**Background**

Cyclists and runners need eye protection that stays put while they sweat, shake and look down the road from a low head position. Ordinary sunglasses let wind in at the sides, slip, and offer one tint. We want a pair of wraparound sport sunglasses with a single shield in front of both eyes.

**Goals**

- The shield is at least 50 mm high and 110 mm wide overall, tint category 3 (8 to 18% transmission).
- Air moves behind the shield so that it clears when the wearer stops.
- The wearer changes the shield by hand, without tools.
- Each side presses on the head with 0.5 to 1.5 N, for heads 130 to 150 mm wide where the glasses grip.
- Each side of the nose rest can be set by finger at least 2 mm either way. It keeps its setting, and needs 4 to 15 N to move.

**Constraints**

- Mass: 32 g at most.
- Folded, the glasses fit our existing case, 160 x 65 x 55 mm inside (wide, high, deep).
- Careless putting-on pulls each temple tip outward with 2 N; nothing may stay bent.
- Use and storage from -20 to 55 °C, in sweat and rain. Survives a 1.5 m drop with the shield still in place.
- ISO 12312-1 and ANSI Z80.3 apply.
- Volume: 50,000 pairs a year.
- Factory cost: no more than 6 euros a pair, without case.

We are a mid-sized eyewear maker. In house we have sheet cutting and milling, metal pressing and wire forming, soldering, injection moulding with overmoulding, tumbling, lacquering, lens coating and printing. Outside suppliers give us castings, turned parts, hinges, fasteners, plating and laser work.

# The design

**What the head and the hand do to it**

Two loads matter. In wear, each temple tip is pushed out by a head 130 to 150 mm wide and must push back with about 1 N. In careless hands the tip sees 2 N. Spread over a head, the tip sits about 108 mm behind the hinge, so the hinge takes 2 x 108 = 216 N·mm, and the middle of the front takes about 2 x 142 = 284 N·mm. These moments size the frame. The 32 g limit and the case decide most of the rest.

**Hanging the shield on a bar**

I consider three fronts. A full rim would hold the shield best, but some 250 mm of extra rim at 3 x 4 mm is 3,000 mm³, or 3.6 g. That would take my 28 g to the limit and put an edge across the downward view. Hinging the temples on the shield itself is lightest, but every change of tint would then mean moving two hinges. A single brow bar with the shield hung from it avoids both, so I take that.

The shield lies on the front of the bar. A groove up into the bar would cut away the section that carries the temples; with the shield in front, the bar stays whole and backs it up against a blow.

The shield is a cylinder of 96 mm radius, 57 mm high and 130 mm wide, so its sides sweep back 25 mm. At 140 mm radius they would sweep back only 16 mm and leave the sides open to the wind. At 80 mm they would sweep back 33 mm; the hinges would move back with them and the folded depth would reach about 57 mm, too much for the case. Polycarbonate is the choice for impact. At 1.5 mm thick, 6,500 mm² weighs 11.7 g; 2 mm would add 3.9 g and use up the margin. Two vents, each 32 x 2 mm, sit just below the bar where it can't cover them.

The bar is 4 mm high and about 4.8 mm deep. At 2 N the spreading moment gives 284 / (4 x 4.8²/6) = 18 MPa. The grips also hang some 46 mm below the bar, which adds 92 / (4.8 x 4²/6) = 7 MPa. Copolyester yields at about 43 MPa. Towards each end the bar ramps down to a 12 mm high end block. The ramp carries the same load round a corner, so its underside starts to fall at 48 mm from the centre while the top waits until 55 mm. That makes a gusset, cored from below to keep the wall moderate.

Nylon 6 is the obvious rival. It grows 0.7 to 2% with moisture, and over the 123 mm between the shield's corners that is up to 1.2 mm a side, nearly all of the catch that holds them. Nylon 12 would avoid this but is dearer. Copolyester hardly swells, and serves for frame, temples and nose carrier alike.

**Letting go only when asked**

The shield hangs on two pegs, 4.6 mm wide and 0.7 mm proud of its front. A centre tab hooks 1.4 mm down over the floor of a notch in its top edge, and its upper corners sit 1.3 mm behind lips on the end blocks. Barb and notch floor both have 42 degree lead-ins. The bar is the spring: it bows up to pass the barb and bends open to pass the corners. I draw the parts 0.15 mm into each other at the tab and at a rib on each ramp, so that the bar stays slightly sprung and the shield can't rattle.

The price is a firm push, which I estimate at 22 N for the centre. Sliding the notch up under the barb first makes it easier.

**Arms that are their own springs**

Sprung metal hinges would give an even grip, but they are bought assemblies and the 6 euro cap argues against them. I let the temples and the bar bend instead. Each temple ends in a fork over a 4 mm tongue on the frame. The fork has 0.2 mm of play, which a 1.6 mm screw closes by drawing the ears together; that friction holds the temple at any angle. The screw goes in from below and forms its thread over 2.9 mm of the upper ear. It turns with both ears, so folding doesn't unscrew it.

Open, the ears butt on a land 0.9 mm wide at the outer edge of the end block, 1.7 mm from the pivot on average. The land is tilted 5 degrees, which holds the temples that much further in and gives a narrow head its grip. The force there is 216 / 1.7 = 127 N, on about 0.9 x 7 mm: 20 MPa. The tongue beside its screw hole carries the same force on 2.75 x 4 mm, or 12 MPa, with perhaps three times that at the edge of the hole.

Apart from a step near mid-length, the temples taper from 4.3 mm thick at the hinge to 2.3 mm, thicken again to 3 mm at the grip's edge, then run on as a tang about 1.7 mm thick under a grip of thermoplastic elastomer. The grip is moulded on, which gives a soft face to the head, and to the shield when the temple folds against it.

**Setting the nose**

All-rubber wings would spring back after bending. Separate pads on two wire arms would hold a setting, but need twice the pieces. I use one rubber arch over a core of quarter-hard nickel silver, 0.8 mm thick with legs 1.2 mm wide. A leg yields at 0.8 x 1.2²/4 x 350 MPa = 101 N·mm, so a finger near the wing's tip, 20 mm down, needs 5 N. Two 1.4 mm screws clamp the core directly to the nose carrier, with no rubber in the stack, and stop the pad turning.

The carrier is an inverted V that snaps up into the shield's nose notch. Its feet spring out over two 1 mm shoulders, and the nose pushes it further home.

**Making 50,000 a year**

The frame is moulded in a tool that opens upright, so the lens grooves, tab, hinge bores and corings all lie along the pull and need no slides. Its main walls have 1 degree of draft; the hinge stop has none. The gates are in the tongue ends, hidden by the forks. The shield is moulded to its outline between polished faces and hard coated, which saves milling every piece. The temples open sideways, with a stepped pin for the screw hole. The carrier needs one slide from above for its groove. The core is pierced and blanked in one stroke, tumbled and lacquered. Only the four screws are bought.

Assembly starts with moulding the grips onto the temples and the pad onto its core. Then the forks go over the tongues and the hinge screws are driven; the pad is screwed to the carrier, the carrier snaps into the shield, and the shield into the frame.

**Against the brief**

- Shield: met, 57 x 130 mm against 50 x 110 mm, and 123 mm wide between the end blocks. Tint and both standards: to be tested.
- Clearing of mist: vents provided, to be tested.
- Tool-free change: no catch needs a tool, but the push is to be tested on users.
- Grip on the head: not shown yet. The estimate is within 0.5 to 1.5 N, about 0.64 N at 130 mm and 0.9 N at 150 mm. On a land without tilt the temples would give 0.66 N at 150 mm but only 0.4 N at 130 mm, a miss. That is 0.026 N for each millimetre at the tip, and the 5 degrees bring each tip 108 x sin 5° = 9.4 mm in, which adds 0.24 N. Stiffer arms would also cure it, but would raise the stresses at the same spread. Taking up the hinge clearance lets the tips open from 63 to about 72 mm, which the estimate allows for. The price is a wider pull to put the glasses on. The 0.14 N in hand at 130 mm is 5.4 mm at the tip, or only 5.4 x 1.7 / 108 = 0.085 mm at the land; moulding tolerance and creep both eat into it. Both losses must be worked out, and the tilt increased if they use it up.
- Nose setting: travel met, 16.5 x sin 8° = 2.3 mm either way at the wing's tip, against 2 mm. It keeps its setting: a leg first yields at about 3.4 N, and the whole pair weighs 0.3 N. The force is to be tested: 5 N if the strip yields at 350 MPa, but fully annealed strip would give about 3 N and miss. So we buy the strip quarter-hard and check the yield of each coil, which must be at least 280 MPa for 4 N.
- Mass: met. I aimed for 26 g and the pieces add up to about 28 g, against 32 g.
- Case: met, about 141 x 57 x 49 mm folded, in 160 x 65 x 55 mm. The second temple lies on the first and stops about 6 degrees sooner.
- 2 N at the tips: the main sections stay well under yield. The inner corner of the lens groove and the edge of the tongue's hole come near 40 MPa by estimate, too close to 43 MPa, which falls with heat. The groove's corner is drawn sharp and needs a radius; a tongue 5 mm high would bring the hole's edge from about 35 to 28 MPa, at the cost of 0.5 mm from each ear. Then this is to be tested, with the weld line that the two gates leave at the middle of the bar.
- Temperature, sweat and drop: to be tested.
- Cost: not costed, so the 6 euros stay open until material, machine time, coating, screws and assembly are added up. One resin for four pieces, a frame tool without slides, plain screw hinges and a shield moulded to outline all serve it.

design.py (build123d, millimetres) builds the pieces and their assembly, and ends with product, the parts list, where each made piece names the folder of its shop programs. Its other words: bodies: what moves as one, the first standing still; joins: how the copies of a body hold; joints: a tree, each at 0 in the pose drawn; holds_by: the pair that keeps a setting, or hand, or load; stops: copies that meet at the end of a range; order: each copy with the way it comes from, and how far; show: about six seconds of the product at work; in_place: wound, tied or threaded where it sits; limbs: a latch, tab or flap that bends as part of its piece; yearly: how many are made in a year; spec: the ratings, loads, sizes and flows of such a product.

FILE: design.py
import math
from functools import cache

from build123d import *


DRAFT = 1
PLAY = 0.05  # between faces that lie on each other
GROOVE_PLAY = 0.1  # by which a groove is wider than the lens
NIP, CRUSH_R = 0.04, 0.6  # by which a seat or crush rib pinches the lens; radius of a rib
PRELOAD = 0.15  # the brow is a spring, drawn so far into the lens
REACH = 100  # length of a cut that goes right through

# Shield lens: a cylinder about an upright axis, with its front at y = 0
LENS_R, LENS_T = 96, 1.5  # smoke-tinted in the melt, and hard coated
LENS_BACK = LENS_R - LENS_T
LENS_TOP = [(33, 56.3), (55.5, 55), (61, 50), (65, 50)]  # x, z
LENS_RIM = [(63.5, 24), (58, 9), (46, 2), (28, 0)]  # x, z
VENT_AT, VENT_L, VENT_W = (27, 48.8), 32, 2
LENS_EDGE = 0.5  # radius of the rim toward the cheeks
SHOULDER, SHOULDER_SLOPE, RELIEF_H, NOTCH_MOUTH = 1, 36, 1.4, 19  # catches, nearly square to the carrier's legs, which wedge on them
LUG_GAP, LUG_R = 0.5, 1  # under the end blocks, and the radius there
NOTCH_FLARE, NOTCH_LEAD = 5, (1, 0.9, 0.3)  # the notch centres the lens on the tab; its lead-in: run, rise, and to each side
NOTCH_TOP, NOTCH_R = 29.7, 3.2
WINDOW_GAP = (0.5, 0.25)  # beside and under each peg, for flexing

# Front frame; angles are about the lens's axis, from straight ahead. The lens's corners snap into grooves behind two lips.
BROW_TOP, BROW_UNDER, BROW_ARCH, BROW_BACK, BROW_EDGE = 57, 53, 1.5, 89.4, 0.4
RAMP_TOP, RAMP_R = (55, 59.5), 3  # x where the brow ramps down
RAMP_UNDER = (48, 59)  # its underside falls sooner, as a gusset that carries the spread temples
BLOCK_TOP, BLOCK_BOTTOM, BLOCK_R = 51, 39, 4
BLOCK_FRONT, BLOCK_REAR = [(66, 24.8), (69.8, 30.4)], [(62.2, 28.9), (65.7, 35.6)]
BLEND_ANGLE, LIP_ANGLE, LUG_ANGLE, GROOVE_ANGLE, LIP_R = 29, 38.95, 39.7, 40, 97.7
LIP_LEAD = (0.4, 0.6)  # lead-in for the lens's corner, along the lens and across it
SPRING_ANGLE, SPRING_TOP = 36, 52  # a rib on each ramp springs the lens against the barb and the lip
FACET_R, FACET_W, FACET_SLOPE = 94.6, 5, 35
CORING, CORING_W, CORING_H = [(63.6, 26), (67.4, 31)], 2.4, 8.5
GUSSET_CORING, GUSSET_CORING_W, GUSSET_CORING_H = (33, 37), 1.8, 12.5  # angles of its ends
TAB_W, TAB_H, TAB_PROUD, TAB_R, TAB_Z, TAB_DROOP = 5.5, 3.4, 1.3, 0.8, 53.4, 1
TAB_BARB, TAB_LEAD = 1.4, (1, 0.9)  # it hooks over the lens; run and rise of its lead-in
PEG_X, PEG_W, PEG_Z, PEG_H, PEG_PROUD, PEG_LEAD = 36.7, 4.6, 52.8, 1.5, 0.7, 0.6

# Hinge: the screw turns with the temple and draws its fork onto the tongue, which sets the friction
HINGE_OUT, KNUCKLE_R, JOINT_Y, JOINT_GAP, STOP_W = 70, 2.15, 36.1, 0.5, 0.9
PIVOT = (HINGE_OUT - KNUCKLE_R, JOINT_Y + 2.4)
TONGUE_PROUD, JOINT_EDGE = 0.15, 0.3
EAR_R = 2.65  # swept by the temple's inner corner, which is cut back to it so that it can fold
TONGUE_Z, TONGUE_H, TONGUE_END, TONGUE_LEAD, HINGE_SEAT = 44, 4, 3.1, 0.4, 40
TOE_IN = 5  # angle by which the stops hold the open temples in, to grip a narrow head
FOLD = 90 - TOE_IN
FORK_PLAY, FORK_END, FORK_R = 0.2, 3.5, 0.8  # the ears are long enough for the screw to close this play
# Thread-forming spectacle screws, which the plastic locks: thread, pitch, length, head, head height, slot
HINGE_SCREW, HINGE_SHANK = (1.6, 0.35, 9, 2.5, 0.9, 0.4), 5.5  # the tongue turns on its plain shank
PAD_SCREW = (1.4, 0.3, 4, 2, 0.8, 0.35)
PILOT, SCREW_PLAY, TIP_ROOM = 0.85, 0.1, 0.7  # pilot holes are 0.85 x the thread

# Temple, rows of: x and y of the middle, thickness, top, bottom
TEMPLE_FRONT = [(PIVOT[0], JOINT_Y, 2 * KNUCKLE_R, BLOCK_TOP, BLOCK_BOTTOM), (68.2, 41, 4.1, 50.7, 38.9), (69, 47, 3.6, 49.3, 38.1), (69.6, 53, 3.4, 47.7, 36.9),
                (70.1, 61, 3.3, 45.6, 35.1), (70.5, 70, 3.1, 43.2, 33.1), (70.6, 78, 3, 41, 31.4), (70.5, 83.5, 2.9, 39.5, 30.2), (70, 87.5, 3.6, 38.4, 29.4)]
TEMPLE_REAR = [TEMPLE_FRONT[-1], (69.3, 95, 3.2, 35.7, 27.9), (68.4, 103, 2.6, 33.4, 26.2), (66.8, 110, 2.3, 31.4, 24.6), (64.5, 117, 2.3, 29.5, 23),
               (61.6, 124, 2.6, 27.6, 21), (57.7, 132, 3, 25.5, 18.8)]
ARM_EDGE, CROWN = 0.55, 0.06
# Grip, rows as for the temple, then: turn about z, lean, edge radius
GRIP_NECK = [TEMPLE_REAR[-1], (54.6, 135.9, 2.5, 23.6, 15.1, 22, 3, 0.6), (51, 140, 2.5, 23.4, 10.8, 45, 4, 0.6)]
GRIP_PADDLE = [GRIP_NECK[-1], (47.8, 143.1, 2.7, 19, 5.4, 45, 4, 0.7), (45, 146, 2.8, 15, 1, 45, 4, 0.8), (43.4, 147.9, 2.8, 12.4, 0, 45, 4, 0.9), (42.2, 149.4, 2.6, 10.4, 0.6, 45, 4, 0.9)]
# The temple runs on as a tang, 1.7 thick and flush with the grip's outer face; rubber covers its inner face and edges. Rows as for the grip
TANG = [(58.5, 132, 3, 24.8, 19.6, 0, 0), (55.5, 135.9, 3.1, 22.7, 16.7, 0, 3), (52.1, 140, 3.4, 20.3, 12.8, 0, 4),
        (49.2, 143.1, 3.6, 16.6, 9, 0, 5), (46.4, 146, 3.6, 12.4, 5.2, 0, 5), (44.8, 147.9, 3.6, 9.4, 3.8, 0, 5)]
TANG_ROOT, ANCHOR_D, PROP_L = 0.8, 1.6, 2  # root radius; holes that key the rubber; pits where the mould bears on the tang
RIBS, RIB_PITCH, RIB_DROP, RIB_Z, RIB_L, RIB_W, RIB_DEEP, RIB_SLANT = 4, 2, 1.5, 9, 6.5, 0.8, 0.25, 60

# Nose carrier
NOSE_TOP, NOSE_FOOT, NOSE_HALF, NOSE_SLOPE, NOSE_R = 32.6, 4, 17.5, 28, 3.6
NOSE_BAND, NOSE_CROTCH, NOSE_GROOVE, NOSE_FLANGE = 2.5, 25.4, 1.3, 1.1
NOSE_BEND = 2.2  # radius of its crotch and back
NOSE_SIDE = [(6.1, 24), (6.8, 6.5), (4.3, 3.5)]  # y, z of its back
NOSE_SPREAD = 0.3  # its legs are springs, drawn so far into the lens at their feet
NOSE_RIBS = [(0, 31.7), (8, 11.5), (-8, 11.5)]  # angle and top of the crush ribs in its groove
SOCKET_AT, SOCKET_L, SOCKET_W = (7.4, 4.9), 2.2, 1
NECK_W = 3.2
NECK_Z, SCREW_PITCH, NECK_HOLE = 28.9, 2.8, 5.5  # two screws, one above the other, keep the pad from turning
SINK_AT, SINK_D = (3.1, 26.9), 1.6  # coring beside the neck

# Nose pad
PAD_Y, PAD_TOP, PAD_CROTCH, PAD_HALF, PAD_SLOPE, PAD_T, PAD_R, PAD_EDGE = 7.1, 33, 24, 16.9, 25, 3.45, 4, 0.7
SPLAY_OUT, SPLAY_IN, PAD_DEPTH = 11, 16, 15  # the wings open toward the wearer
PAD_SIDE = [(10, 25), (17.8, 16.2), (15.8, 10), (11.5, 7.1), (7.8, 5.6)]  # y, z of a wing
FLUTES, FLUTE_Y, FLUTE_W, FLUTE_DEEP = [(15.6, 15), (15.4, 12.8), (14.6, 10.6)], 9.2, 0.8, 0.4  # y, z of their rear ends
WING_Z, WING_BEND = 23, 8  # where and how far a finger bends a wing
CORE_Y, CORE_T, CORE_EYE, CORE_LEG, CORE_INSET, CORE_END = 8.2, 0.8, 4, 1.2, 1.3, 11
PIN_D = 1  # pins of the mould that pinch the end of each leg

LENS_AXIS = Axis((0, LENS_R, 0), (0, 0, 1))
STANDING = (Align.CENTER, Align.CENTER, Align.MIN)


def tan(angle):
    return math.tan(math.radians(angle))


def polar(radius, angle):
    """A point in plan, by its radius and angle about the lens's axis."""
    return radius * math.sin(math.radians(angle)), LENS_R - radius * math.cos(math.radians(angle))


def across(y):
    """The plane at y, with x to the right and z up; its normal points forward."""
    return Plane.XZ.offset(-y)


def corners(sketch, *points):
    """The sketch's corners nearest to the points and to their mirror images."""
    return [sketch.vertices().sort_by_distance((side * x, y))[0] for x, y in points for side in (1, -1)]


def shell(front, back):
    """All that lies between two radii about the lens's axis."""
    with BuildPart() as part:
        with BuildSketch(Plane.XY.offset(-1)):
            with Locations((0, LENS_R)):
                Circle(front)
                Circle(back, mode=Mode.SUBTRACT)
            Rectangle(2 * REACH, REACH, mode=Mode.INTERSECT)
        extrude(amount=REACH)
    return part.part


def leg_x(half, slope, z, inset=0):
    """Where a leg of the nose passes height z."""
    return half - (z - NOSE_FOOT) * tan(slope) - inset / math.cos(math.radians(slope))


def arch(half, slope, top, radius, inset=0, foot=0):
    """An inverted V with a round top."""
    low, high = leg_x(half, slope, foot, inset), leg_x(half, slope, top, inset)
    with BuildSketch() as sketch:
        Polygon((-low, foot), (low, foot), (high, top), (-high, top), align=None)
        fillet(sketch.vertices().group_by(Axis.Y)[-1], radius)
    return sketch.sketch


def notch(foot, spread=0):
    """The lens's nose notch, or the floor of the carrier's groove, which spreads wider toward the feet."""
    slope = math.degrees(math.atan(tan(NOSE_SLOPE) + spread / (NOTCH_TOP - NOSE_FOOT)))
    return arch(NOSE_HALF + spread, slope, NOTCH_TOP, NOTCH_R, NOSE_GROOVE, foot)


def shoulder():
    """The root of a shoulder in the nose notch, with x outward along it."""
    return Pos(leg_x(NOSE_HALF, NOSE_SLOPE, NOSE_FOOT, NOSE_GROOVE), NOSE_FOOT) * Rot(Z=SHOULDER_SLOPE)


def lens_rib(angle, top, press):
    """An upright rib that presses on the lens's back, with a lead-in on top."""
    with BuildPart() as rib:
        with Locations(polar(LENS_BACK + press - CRUSH_R, angle)):
            Cylinder(CRUSH_R, top, align=STANDING)
        chamfer(rib.edges().group_by(Axis.Z)[-1], CRUSH_R / 2)
    return rib.part


def brow_line(top, ramp, low):
    """The brow from the front: an arch that ramps down at both ends."""
    knee = top - BROW_ARCH * (ramp[0] / RAMP_TOP[0]) ** 2
    with BuildLine() as line:
        ThreePointArc((-ramp[0], knee), (0, top), (ramp[0], knee))
        for side in (1, -1):
            Line((side * ramp[0], knee), (side * ramp[1], low))
    return line.line


def lens_y(radius, x):
    """Where a circle about the lens's axis passes x."""
    return LENS_R - math.sqrt(radius**2 - x**2)


def frame_plan():
    """The frame from above, at its parting."""
    with BuildSketch(Plane.XY.offset(TONGUE_Z)) as plan:
        with BuildLine():
            seat = TangentArc((0, LENS_T - GROOVE_PLAY), polar(LENS_BACK - GROOVE_PLAY, GROOVE_ANGLE), tangent=(1, 0))
            lip = Polyline(seat @ 1, polar(LENS_R - NIP, GROOVE_ANGLE), polar(LENS_R + GROOVE_PLAY, LIP_ANGLE), polar(LIP_R - LIP_LEAD[1], LIP_ANGLE),
                           polar(LIP_R, LIP_ANGLE + math.degrees(LIP_LEAD[0] / LIP_R)))
            ThreePointArc(lip @ 1, *BLOCK_FRONT)
            rear = CenterArc((0, LENS_R), BROW_BACK, -90, BLEND_ANGLE)
            for point in BLOCK_REAR:
                rear = TangentArc(rear @ 1, point, tangent=rear % 1)
            Polyline(BLOCK_FRONT[1], (HINGE_OUT, BLOCK_REAR[1][1]), BLOCK_REAR[1])
            mirror(about=Plane.YZ)
        make_face()
        fillet(corners(plan, BLOCK_FRONT[1]), BLOCK_R)
    return plan.sketch


def frame_front():
    """The frame from the front."""
    with BuildSketch(Plane.XZ) as front:
        with BuildLine():
            add([brow_line(BROW_TOP, RAMP_TOP, BLOCK_TOP), brow_line(BROW_UNDER, RAMP_UNDER, TONGUE_Z)])
            Polyline((RAMP_TOP[1], BLOCK_TOP), (REACH, BLOCK_TOP), (REACH, BLOCK_BOTTOM), (RAMP_UNDER[1] + BROW_EDGE, BLOCK_BOTTOM), (RAMP_UNDER[1], TONGUE_Z))
            mirror(about=Plane.YZ)
        make_face()
        fillet(corners(front, (RAMP_TOP[0], BROW_TOP), (RAMP_UNDER[0], BROW_UNDER), (RAMP_UNDER[1], TONGUE_Z)), RAMP_R)
        fillet(corners(front, (RAMP_TOP[1], BLOCK_TOP)), RAMP_R / 2)
    return front.sketch


def block_coring():
    """The hollows under the end blocks and their gussets."""
    with BuildPart() as coring:
        with BuildSketch(Plane.XY.offset(BLOCK_BOTTOM)):
            SlotArc(Edge.make_line(*CORING), CORING_W)
        extrude(amount=CORING_H, taper=DRAFT)
        with BuildSketch(Plane.XY.offset(BLOCK_BOTTOM)):
            SlotArc(Edge.make_line(*[polar((BROW_BACK + LENS_BACK) / 2, angle) for angle in GUSSET_CORING]), GUSSET_CORING_W)
        extrude(amount=GUSSET_CORING_H, taper=DRAFT)
        mirror(about=Plane.YZ)
    return coring.part


def centre_tab():
    """It hooks over the floor of the lens's top notch; the back of its barb wedges the lens home."""
    top, low = TAB_Z + TAB_H, TAB_Z - TAB_BARB
    with BuildPart() as tab:
        with BuildSketch(Plane.YZ):
            Polygon((LENS_T + 1, top), (-TAB_PROUD, top - TAB_DROOP), (-TAB_PROUD, low + TAB_LEAD[1]), (TAB_LEAD[0] - TAB_PROUD, low), (-PLAY, low), (NIP, TAB_Z), (LENS_T + 1, TAB_Z), align=None)
        extrude(amount=TAB_W / 2, both=True)
        fillet([tab.edges().sort_by_distance((side * TAB_W / 2, LENS_T, z))[0] for side in (1, -1) for z in (top, TAB_Z)], TAB_R)
    return tab.part


def peg():
    """The lens hangs on it; its chamfer lifts the lens as it goes on."""
    a, b = PEG_X - PEG_W / 2, PEG_X + PEG_W / 2
    with BuildPart() as part:
        with BuildSketch(Plane.XY.offset(PEG_Z)):
            Polygon(*[(x, lens_y(r, x)) for x, r in ((a, LENS_R + PEG_PROUD), (b, LENS_R + PEG_PROUD), (b, LENS_BACK - 1), (a, LENS_BACK - 1))], align=None)
        extrude(amount=PEG_H / 2, both=True)
        for level, size in ((-1, PEG_LEAD), (0, PEG_LEAD / 2)):
            chamfer(part.edges().group_by(Axis.Z)[level].sort_by(Axis.Y)[0], size)
    return part.part


def arm_place(side=1):
    """Turns a temple and its grip, which are drawn straight, in about the hinge."""
    return Pos(side * PIVOT[0], PIVOT[1]) * Rot(Z=side * TOE_IN) * Pos(-side * PIVOT[0], -PIVOT[1])


def knuckle():
    """The hinge tongue, and the land that stops the open temple along both ears."""
    stop, root = HINGE_OUT - STOP_W, JOINT_Y - 1.5 * JOINT_GAP
    land = [(arm_place() * Pos(x, JOINT_Y)).position for x in (HINGE_OUT, stop)]  # tilted with the ears
    with BuildPart() as part:
        with BuildSketch(Plane.XY.offset(TONGUE_Z)) as tongue:
            with Locations((PIVOT[0] - KNUCKLE_R, root)):
                Rectangle(2 * KNUCKLE_R + TONGUE_PROUD, PIVOT[1] + TONGUE_END - root, align=Align.MIN)
            fillet(tongue.vertices().sort_by_distance((0, REACH))[0], KNUCKLE_R)
        extrude(amount=TONGUE_H / 2, both=True)
        chamfer(part.edges().filter_by(Plane.XY).filter_by_position(Axis.Y, PIVOT[1] + KNUCKLE_R, REACH), TONGUE_LEAD)
        with Locations(PIVOT):
            Cylinder((HINGE_SCREW[0] + SCREW_PLAY) / 2, 2 * REACH, mode=Mode.SUBTRACT)
        with BuildSketch(Plane.XY.offset(BLOCK_BOTTOM + BROW_EDGE)):  # a seat, without draft
            Polygon(*land, (stop - JOINT_GAP, root), (HINGE_OUT, root), align=None)
        extrude(amount=BLOCK_TOP - BLOCK_BOTTOM - 2 * BROW_EDGE)
    return part.part


@cache
def make_frame():
    plan, rise = frame_plan(), BROW_TOP - TONGUE_Z + 1
    drafted = offset(plan, -rise * tan(DRAFT), kind=Kind.TANGENT)
    with BuildPart() as frame:
        loft([Pos(Z=-rise) * drafted, plan, Pos(Z=rise) * drafted], ruled=True)
        add([lens_rib(side * SPRING_ANGLE, SPRING_TOP, PRELOAD) for side in (1, -1)])
        extrude(frame_front(), REACH, both=True, mode=Mode.INTERSECT)
        rims = [(0, LENS_R - r, z) for r, z in ((BROW_BACK, BROW_TOP), (BROW_BACK, BROW_UNDER), (LENS_BACK, BROW_TOP))]
        rims += [(side * BLOCK_FRONT[0][0], BLOCK_FRONT[0][1], z) for side in (1, -1) for z in (BLOCK_TOP, BLOCK_BOTTOM)]
        fillet([frame.edges().sort_by_distance(point)[0] for point in rims], BROW_EDGE)
        with BuildSketch(Plane.YZ):  # facet on the end blocks
            y, z = LENS_R - FACET_R, BLOCK_TOP + 2 * PLAY
            Polygon((y, z), (y - FACET_W, z), (y - FACET_W, z - FACET_W * tan(FACET_SLOPE)), align=None)
        revolve(axis=LENS_AXIS, mode=Mode.SUBTRACT)
        r = LIP_R - 2 * LIP_LEAD[1]  # bevel on top of each lip's end
        lips = [(*polar(r, side * LIP_ANGLE), BLOCK_TOP - (r - FACET_R) * tan(FACET_SLOPE)) for side in (1, -1)]
        chamfer([frame.edges().sort_by_distance(point)[0] for point in lips], JOINT_EDGE)
        add(block_coring(), mode=Mode.SUBTRACT)
        add(centre_tab())
        for feature in (peg(), knuckle()):
            add(feature)
            mirror(feature, Plane.YZ)
    return frame.part


def tab_notch(drop=0, wider=0):
    """The notch in the lens's top edge."""
    floor, rise, low = TAB_Z + PRELOAD - drop, 2 * TAB_H, TAB_W / 2 + wider
    high = low + rise * tan(NOTCH_FLARE)
    with BuildSketch() as sketch:
        Polygon((-low, floor), (low, floor), (high, floor + rise), (-high, floor + rise), align=None)
        fillet(sketch.vertices().group_by(Axis.Y)[0], TAB_R)
    return sketch.sketch


@cache
def make_lens():
    root, tip = shoulder().position, (shoulder() * Pos(X=-SHOULDER)).position
    relief, shelf = NOSE_FOOT + RELIEF_H, BLOCK_BOTTOM - LUG_GAP
    run, rise, wider = NOTCH_LEAD
    with BuildPart() as lens:
        with BuildSketch(Plane.XZ) as outline:
            with BuildLine():
                TangentArc((0, BROW_TOP - BROW_EDGE / 2), LENS_TOP[0], tangent=(1, 0))
                side = Polyline(*LENS_TOP, (LENS_TOP[-1][0], shelf - 2 * LUG_R))
                Spline(side @ 1, *LENS_RIM, tangents=[(0, -1), (-1, 0)])
                Polyline(LENS_RIM[-1], (NOTCH_MOUTH, 0), tip + (LENS_EDGE / 2, -LENS_EDGE), tip, root)
                hollow = TangentArc(root, (leg_x(NOSE_HALF, NOSE_SLOPE, relief, NOSE_GROOVE), relief), tangent=root - tip)  # round root, against cracks
                Line(hollow @ 1, (0, relief))
                mirror(about=Plane.YZ)
            make_face()
            fillet(corners(outline, LENS_TOP[1], (NOTCH_MOUTH, 0)), RAMP_R)
            add([notch(relief), tab_notch()], mode=Mode.SUBTRACT)
            with Locations([(x, PEG_Z + PEG_H / 2) for x in (PEG_X, -PEG_X)]):
                RectangleRounded(PEG_W + 2 * WINDOW_GAP[0], PEG_H + WINDOW_GAP[1], WINDOW_GAP[0], align=(Align.CENTER, Align.MAX), mode=Mode.SUBTRACT)
            with Locations(VENT_AT, (-VENT_AT[0], VENT_AT[1])):
                SlotOverall(VENT_L, VENT_W, mode=Mode.SUBTRACT)
        extrude(amount=REACH, both=True)
        add(shell(LENS_R, LENS_BACK), mode=Mode.INTERSECT)
        loft([across(LENS_T + way * run) * tab_notch((1 + way) * rise, (1 + way) * wider) for way in (-1, 1)], mode=Mode.SUBTRACT)
        with BuildSketch(Pos(*polar(LENS_R, LUG_ANGLE), shelf) * Rot(Z=LUG_ANGLE) * Plane.XZ.location):  # room for the end blocks
            RectangleRounded(REACH, REACH, LUG_R, align=Align.MIN)
        mirror(extrude(amount=REACH / 10, both=True, mode=Mode.SUBTRACT), Plane.YZ, mode=Mode.SUBTRACT)
        x = LENS_TOP[-1][0]
        fillet([lens.edges().sort_by_distance((side * x, lens_y(LENS_R - LENS_T / 2, x), shelf))[0] for side in (1, -1)], 1.5 * LUG_R)
        x, z = LENS_RIM[1]
        fillet([lens.edges().sort_by_distance((side * x, lens_y(LENS_BACK, x), z))[0] for side in (1, -1)], LENS_EDGE)
    return lens.part


def arm_section(x, y, thick, top, bottom, turn=0, lean=0, edge=ARM_EDGE):
    """A section of a temple or grip, crowned above and below for draft."""
    w, h = thick / 2, (top - bottom) / 2
    with BuildSketch(Pos(x, y, bottom + h) * Rot(Z=turn) * Rot(Y=lean) * Plane.XZ.location) as section:
        with BuildLine():
            for side in (1, -1):
                ThreePointArc((-w, side * (h - CROWN * w)), (0, side * h), (w, side * (h - CROWN * w)))
                Line((side * w, CROWN * w - h), (side * w, h - CROWN * w))
        make_face()
        fillet(section.vertices(), edge)
    return section.sketch


def screw_hole(screw, free, depth):
    """Room for a screw whose head bears on z = 0, with so much of its shank free."""
    thread, _, _, head, *_ = screw
    with BuildPart() as hole:
        Cylinder((head + SCREW_PLAY) / 2, REACH / 10, align=STANDING)
        with Locations(Rot(X=180)):
            Cylinder((thread + SCREW_PLAY) / 2, free, align=STANDING)
            Cylinder(PILOT * thread / 2, depth, align=STANDING)
    return hole.part


def hinge_place(side=1):
    return Pos(side * PIVOT[0], PIVOT[1], HINGE_SEAT) * Rot(X=180)


def hinge_hole():
    return hinge_place() * screw_hole(HINGE_SCREW, TONGUE_Z - HINGE_SEAT, HINGE_SCREW[2] + TIP_ROOM)

@cache
def tang():
    """The tang, drawn on through the grip's outer face."""
    x, y, _, top, bottom = TEMPLE_REAR[-1]
    with BuildPart() as part:
        loft([arm_section(*row) for row in TANG])
        with Locations((x, y, (top + bottom) / 2)):  # the step, against which its root is rounded
            Box(REACH / 5, 1, REACH / 5, align=(Align.CENTER, Align.MAX, Align.CENTER))
        fillet(part.faces().filter_by(Plane.XZ).sort_by(SortBy.AREA)[-2].inner_wires()[0].edges(), TANG_ROOT)
        with BuildSketch(Plane.YZ):  # holes that key the grip
            with Locations([(y, (top + bottom) / 2) for _, y, _, top, bottom, *_ in TANG[2:-1]]):
                Circle(ANCHOR_D / 2)
        extrude(amount=REACH, mode=Mode.SUBTRACT)
    return part.part

@cache
def make_left_temple():
    with BuildPart() as temple:
        for rows in (TEMPLE_FRONT, TEMPLE_REAR):
            loft([arm_section(*row) for row in rows])
        add(ear_end() & tang())
        with BuildSketch(Plane.YZ):
            with Locations((PIVOT[1] + FORK_END, TONGUE_Z)):  # fork
                RectangleRounded(REACH, TONGUE_H + FORK_PLAY, FORK_R, align=(Align.MAX, Align.CENTER))
            with Locations((JOINT_Y, BLOCK_TOP)):  # bevel at the joint
                RegularPolygon(JOINT_EDGE, 4)
        extrude(amount=REACH, mode=Mode.SUBTRACT)
        with BuildSketch(Plane.XY):  # its inner corner clears the frame as it folds
            with Locations(PIVOT):
                Rectangle(2 * KNUCKLE_R, 2 * KNUCKLE_R, align=Align.MAX)
                Circle(EAR_R, mode=Mode.SUBTRACT)
        extrude(amount=REACH, mode=Mode.SUBTRACT)
        add(hinge_hole(), mode=Mode.SUBTRACT)
    return temple.part


@cache
def ear_end():
    """The smooth outside of grip and tang together."""
    with BuildPart() as end:
        for rows in (GRIP_NECK, GRIP_PADDLE):
            loft([arm_section(*row) for row in rows])
        fillet(end.faces().filter_by(GeomType.PLANE).sort_by(Axis.Y)[-1].edges(), BROW_EDGE)
    return end.part


@cache
def grip_body():
    """The grip with the tang still in it."""
    x, y, thick, _, _, turn, *_ = GRIP_PADDLE[2]
    middle = Plane(Pos(x, y, RIB_Z) * Rot(Z=turn) * Pos(Y=-RIB_PITCH) * Plane.YZ.location)
    places = [(RIB_PITCH * k, -RIB_DROP * k) for k in (n - (RIBS - 1) / 2 for n in range(RIBS))]
    with BuildPart() as grip:
        add(ear_end())
        with BuildSketch(middle):  # grooves of even depth between the ribs
            with Locations(places):
                SlotOverall(RIB_L, RIB_W, rotation=RIB_SLANT)
        add(extrude(amount=-thick, mode=Mode.PRIVATE) - Pos(middle.z_dir * RIB_DEEP) * ear_end(), mode=Mode.SUBTRACT)
        with BuildSketch(middle):  # pits down to the tang, in every other groove
            with Locations(places[1::2]):
                SlotOverall(PROP_L, RIB_W, rotation=RIB_SLANT)
        add(extrude(amount=-thick, mode=Mode.PRIVATE) - tang(), mode=Mode.SUBTRACT)
    return grip.part


@cache
def make_left_grip():
    with BuildPart() as grip:
        add(grip_body())
        add(tang(), mode=Mode.SUBTRACT)
    return grip.part


def make_right_temple():
    return mirror(make_left_temple(), Plane.YZ)


def make_right_grip():
    return mirror(make_left_grip(), Plane.YZ)


def carrier_groove():
    """The groove for the lens and the two sockets, all open upward."""
    with BuildPart() as groove:
        add(shell(LENS_R, LENS_BACK - GROOVE_PLAY))
        add([lens_rib(*rib, NIP) for rib in NOSE_RIBS], mode=Mode.SUBTRACT)
        with Locations(SOCKET_AT + (0,), (-SOCKET_AT[0], SOCKET_AT[1], 0)):
            Box(SOCKET_L, SOCKET_W, REACH / 2, align=STANDING)
        extrude(Plane.XZ * notch(-2, NOSE_SPREAD), REACH, both=True, mode=Mode.SUBTRACT)
    return groove.part


def pad_screw_places():
    return [Pos(0, CORE_Y + CORE_T, NECK_Z + way * SCREW_PITCH / 2) * Rot(X=-90) for way in (-1, 1)]


def pad_screw_holes():
    return [place * screw_hole(PAD_SCREW, CORE_T, CORE_T + NECK_HOLE) for place in pad_screw_places()]


def round_screws(width):
    """An upright slot round both pad screws."""
    with BuildSketch() as slot:
        with Locations((0, NECK_Z)):
            SlotCenterToCenter(SCREW_PITCH, width, rotation=90)
    return slot.sketch


@cache
def make_nose_carrier():
    with BuildPart() as carrier:
        with BuildSketch(across(LENS_T)):
            add(arch(NOSE_HALF, NOSE_SLOPE, NOSE_TOP, NOSE_R))
            add(arch(NOSE_HALF, NOSE_SLOPE, NOSE_CROTCH, NOSE_BEND, NOSE_BAND), mode=Mode.SUBTRACT)
            with Locations(shoulder()):  # the feet stand on the lens's shoulders
                foot = Rectangle(4 * NOSE_BAND, 4 * NOSE_BAND, align=(Align.CENTER, Align.MAX), mode=Mode.SUBTRACT)
            mirror(foot, Plane.YZ, mode=Mode.SUBTRACT)
        extrude(amount=NECK_W * 2, both=True, taper=DRAFT)
        with BuildSketch(Plane.YZ) as side:
            Polygon((-NECK_W, NOSE_TOP + 1), (NOSE_SIDE[0][0], NOSE_TOP + 1), *NOSE_SIDE, (-NECK_W, NOSE_SIDE[-1][1]), align=None)
            fillet([side.vertices().sort_by_distance(point)[0] for point in NOSE_SIDE[:-1]], NOSE_BEND)
        extrude(amount=REACH, both=True, mode=Mode.INTERSECT)
        add(shell(LENS_R + NOSE_FLANGE, LENS_R - 2 * CORE_Y), mode=Mode.INTERSECT)
        fillet([carrier.edges().sort_by_distance((0, y, z))[0] for y in (-NOSE_FLANGE, NOSE_SIDE[0][0]) for z in (NOSE_TOP, NOSE_CROTCH)], BROW_EDGE)
        add(carrier_groove(), mode=Mode.SUBTRACT)
        with BuildSketch(across(NOSE_SIDE[0][0])):  # coring
            with Locations(SINK_AT, (-SINK_AT[0], SINK_AT[1])):
                Circle(SINK_D / 2)
        extrude(amount=2 * SINK_D, mode=Mode.SUBTRACT)
        extrude(across(CORE_Y) * round_screws(NECK_W), NECK_W)  # neck
        add(pad_screw_holes(), mode=Mode.SUBTRACT)
    return carrier.part


def core_outline():
    """A plate for the screws, with two legs."""
    knee, end = leg_x(PAD_HALF, PAD_SLOPE, NECK_Z, CORE_INSET), leg_x(PAD_HALF, PAD_SLOPE, CORE_END, CORE_INSET)
    with BuildSketch() as outline:
        with BuildLine():
            FilletPolyline((-end, CORE_END), (-knee, NECK_Z), (knee, NECK_Z), (end, CORE_END), radius=CORE_EYE / 2)
            offset(amount=CORE_LEG / 2)
        make_face()
        add(round_screws(CORE_EYE))
        fillet(corners(outline, (CORE_EYE / 2, NECK_Z + CORE_LEG / 2), (CORE_EYE / 2, NECK_Z - CORE_LEG / 2)), CORE_T / 2)
    return outline.sketch


@cache
def make_pad_core():
    with BuildPart() as core:
        extrude(across(CORE_Y + CORE_T) * core_outline(), CORE_T)
        add(pad_screw_holes(), mode=Mode.SUBTRACT)
    return core.part


def pad_wedge(inset=0, depth=PAD_DEPTH):
    """The pad's outer face, which opens toward the wearer, as a solid."""
    with BuildPart() as wedge:
        extrude(across(PAD_Y - 1) * arch(PAD_HALF, PAD_SLOPE, PAD_TOP - inset - tan(SPLAY_OUT), PAD_R - inset, inset + tan(SPLAY_OUT)), -depth, taper=-SPLAY_OUT)
    return wedge.part


@cache
def pad_body():
    """The nose pad with the core still in it."""
    with BuildPart() as pad:
        add(pad_wedge())
        extrude(across(PAD_Y - 1) * arch(PAD_HALF, PAD_SLOPE, PAD_CROTCH, PAD_R / 2, PAD_T), -PAD_DEPTH, taper=-SPLAY_IN, mode=Mode.SUBTRACT)
        with BuildSketch(Plane.YZ) as side:
            Polygon((PAD_Y, 2 * PAD_TOP), (PAD_SIDE[0][0], 2 * PAD_TOP), *PAD_SIDE, (PAD_Y, PAD_CROTCH - 2), align=None)
            fillet(side.vertices().filter_by_position(Axis.X, PAD_SIDE[0][0], REACH).filter_by_position(Axis.Y, 0, PAD_TOP), PAD_R)
            fillet(side.vertices().sort_by(Axis.Y)[0], 2 * PAD_EDGE)
        extrude(amount=REACH, both=True, mode=Mode.INTERSECT)
        fillet(pad.edges(), PAD_EDGE)
        with BuildSketch(Plane.YZ):  # three flutes in each wing
            for y, z in FLUTES:
                SlotArc(Edge.make_line((FLUTE_Y, z + FLUTE_W), (y, z)), FLUTE_W)
        add(extrude(amount=REACH, both=True, mode=Mode.PRIVATE) - pad_wedge(FLUTE_DEEP), mode=Mode.SUBTRACT)
        extrude(across(CORE_Y) * round_screws(NECK_W + 2 * PLAY), CORE_Y, mode=Mode.SUBTRACT)  # room for the neck
        extrude(across(CORE_Y + CORE_T) * round_screws(PAD_SCREW[3] + 2 * SCREW_PLAY), -CORE_Y, mode=Mode.SUBTRACT)  # and for the heads
        add(pad_screw_holes(), mode=Mode.SUBTRACT)
        end = leg_x(PAD_HALF, PAD_SLOPE, CORE_END, CORE_INSET)
        with BuildSketch(across(CORE_Y)):  # left by the mould's pins: a pit before the end of each leg, a channel behind it
            with Locations((end, CORE_END), (-end, CORE_END)):
                Circle(PIN_D / 2)
        extrude(amount=CORE_Y, mode=Mode.SUBTRACT)
        with BuildSketch(across(CORE_Y + CORE_T)):
            with Locations((0, CORE_END)):
                SlotCenterToCenter(2 * end, PIN_D)
        extrude(amount=-PAD_DEPTH, mode=Mode.SUBTRACT)
    return pad.part


@cache
def make_nose_pad():
    with BuildPart() as pad:
        add(pad_body())
        add(make_pad_core(), mode=Mode.SUBTRACT)
    return pad.part


def make_screw(thread, pitch, length, head, high, slot):
    with BuildPart() as screw:
        Cylinder(head / 2, high, align=STANDING)
        fillet(screw.edges().group_by(Axis.Z)[-1], high / 3)
        with Locations((0, 0, high)):
            Box(2 * head, slot, high, mode=Mode.SUBTRACT)
        Cylinder(thread / 2, length, rotation=(180, 0, 0), align=STANDING)
        chamfer(screw.edges().group_by(Axis.Z)[0], pitch * 0.6)
    return screw.part


if __name__ == "__main__":
    hinge_screw, pad_screw = make_screw(*HINGE_SCREW), make_screw(*PAD_SCREW)
    assembly = Compound(children=[
        Location() * make_frame(),  # Front frame-1
        Location() * make_lens(),  # Shield lens-1
        arm_place() * make_left_temple(),  # Left temple-1
        arm_place(-1) * make_right_temple(),  # Right temple-1
        arm_place() * make_left_grip(),  # Left grip-1
        arm_place(-1) * make_right_grip(),  # Right grip-1
        *[hinge_place(side) * hinge_screw for side in (1, -1)],  # Hinge screw
        Location() * make_nose_carrier(),  # Nose carrier-1
        Location() * make_pad_core(),  # Pad core-1
        Location() * make_nose_pad(),  # Nose pad-1
        *[place * pad_screw for place in pad_screw_places()],  # Pad screw
    ])


def bought_screw(thread, pitch, length, head, *_, plain=0):
    shank = f"plain shank {plain}, " if plain else ""
    return {"bought": f"spectacle screw {thread} x {length}, {shank}thread-forming, head {head}, slotted, stainless", "material": "stainless steel 304", "finish": "stainless steel",
            "threads": [{"male": True, "d": thread, "pitch": -pitch, "from": [0, 0, -plain], "to": [0, 0, -length]}]}


RESIN = {"material": "copolyester", "finish": "#3c3c3e plastic"}  # an eyewear grade that, like the lens, hardly swells in sweat; polyamide 11 or 12 is more usual
RUBBER = {"material": "TPE", "finish": "black rubber"}
SIDES = [("Left", 1, 1), ("Right", -1, 2)]  # as worn: name, sign of x, number of the hinge screw

product = {
    "name": "Shield sport sunglasses",
    "yearly": 50000,
    "pieces": {
        "Front frame": {"folder": "front_frame", **RESIN},
        "Shield lens": {"folder": "shield_lens", "material": "PC", "finish": "#24262b plastic"},
        "Left temple": {"folder": "left_temple", **RESIN},
        "Right temple": {"folder": "right_temple", **RESIN},
        "Left grip": {"folder": "left_grip", **RUBBER},
        "Right grip": {"folder": "right_grip", **RUBBER},
        "Nose carrier": {"folder": "nose_carrier", **RESIN},
        "Pad core": {"folder": "pad_core", "material": "nickel silver", "finish": "nickel silver"},  # quarter-hard, and lacquered
        "Nose pad": {"folder": "nose_pad", **RUBBER},
        "Hinge screw": bought_screw(*HINGE_SCREW, plain=HINGE_SHANK),
        "Pad screw": bought_screw(*PAD_SCREW),
    },
    "bodies": {"front": ["Front frame-1"], **{f"{name} arm": [f"{name} temple-1", f"{name} grip-1", f"Hinge screw-{n}"] for name, _, n in SIDES}},
    "joins": [
        ["Shield lens-1", "Front frame-1", "snap"],
        ["Nose carrier-1", "Shield lens-1", "snap"],
        ["Nose pad-1", "Pad core-1", "overmould"],
        *[[f"{name} grip-1", f"{name} temple-1", "overmould"] for name, *_ in SIDES],
    ],
    "joints": [{"name": f"{name} fold", "type": "hinge", "on": "front", "moves": f"{name} arm", "at": [side * PIVOT[0], PIVOT[1], TONGUE_Z], "axis": [0, 0, side],
                "range": [0, FOLD], "holds_by": [f"{name} temple-1", "Front frame-1"]} for name, side, _ in SIDES],
    # Only the first temple folds as far as the lens; the second comes to lie on it about 6 degrees sooner
    "stops": [{"joint": f"{name} fold", "at": at, "between": pair} for name, *_ in SIDES
              for at, pair in ((0, [f"{name} temple-1", "Front frame-1"]), (FOLD, [f"{name} grip-1", "Shield lens-1"]))],
    "order": [
        {"put": ["Front frame-1"]},
        *[step for name, _, n in SIDES for step in (
            {"group": f"{name} arm", "steps": [{"put": [f"{name} temple-1"]}, {"put": [f"{name} grip-1"], "in_place": "poured"}]},
            {"put": [f"@{name} arm"], "from": [0, 1, 0], "travel": 15},
            {"put": [f"Hinge screw-{n}"], "from": [0, 0, -1], "travel": 12})],
        {"group": "pad", "steps": [{"put": ["Pad core-1"]}, {"put": ["Nose pad-1"], "in_place": "poured"}]},
        {"group": "nose piece", "steps": [{"put": ["Nose carrier-1"]}, {"put": ["@pad"], "from": [0, 1, 0], "travel": 10}, {"put": ["Pad screw-1", "Pad screw-2"], "from": [0, 1, 0], "travel": 15}]},
        {"group": "shield", "steps": [{"put": ["Shield lens-1"]}, {"put": ["@nose piece"], "from": [0, 0, -1], "travel": 35}]},
        {"put": ["@shield"], "from": [0, -1, 0], "travel": 35},
    ],
    "limbs": [{"name": f"{name} {part}", "of": copy, "box": [[min(side, 0) * REACH, 0, 0], [max(side, 0) * REACH, REACH, WING_Z]],
               "at": [side * leg_x(PAD_HALF, PAD_SLOPE, WING_Z, CORE_INSET), CORE_Y, WING_Z], "axis": [0, -side, 0], "range": [-WING_BEND, WING_BEND]}
              for name, side, _ in SIDES for part, copy in (("wing", "Nose pad-1"), ("leg", "Pad core-1"))],
    "spec": {"size": [140, 149, 57], "grams": 26, "use": "outdoor sport, worn", "celsius": [-20, 55], "drop_mm": 1500,
             "loads": [{"joint": f"{name} fold", "newtons": 2} for name, *_ in SIDES]},  # spreading the temples over a head
    "show": [
        *[{"move": {f"{name} {part}": angle for name, *_ in SIDES for part in ("wing", "leg")}, "seconds": 0.6} for angle in (-WING_BEND, 0)],
        {"move": {"Left fold": FOLD}, "seconds": 1.2},
        {"move": {"Right fold": FOLD - 6}, "seconds": 1.2},
        {"move": {"Right fold": 0}, "seconds": 1.2},
        {"move": {"Left fold": 0}, "seconds": 1.2},
    ],
}
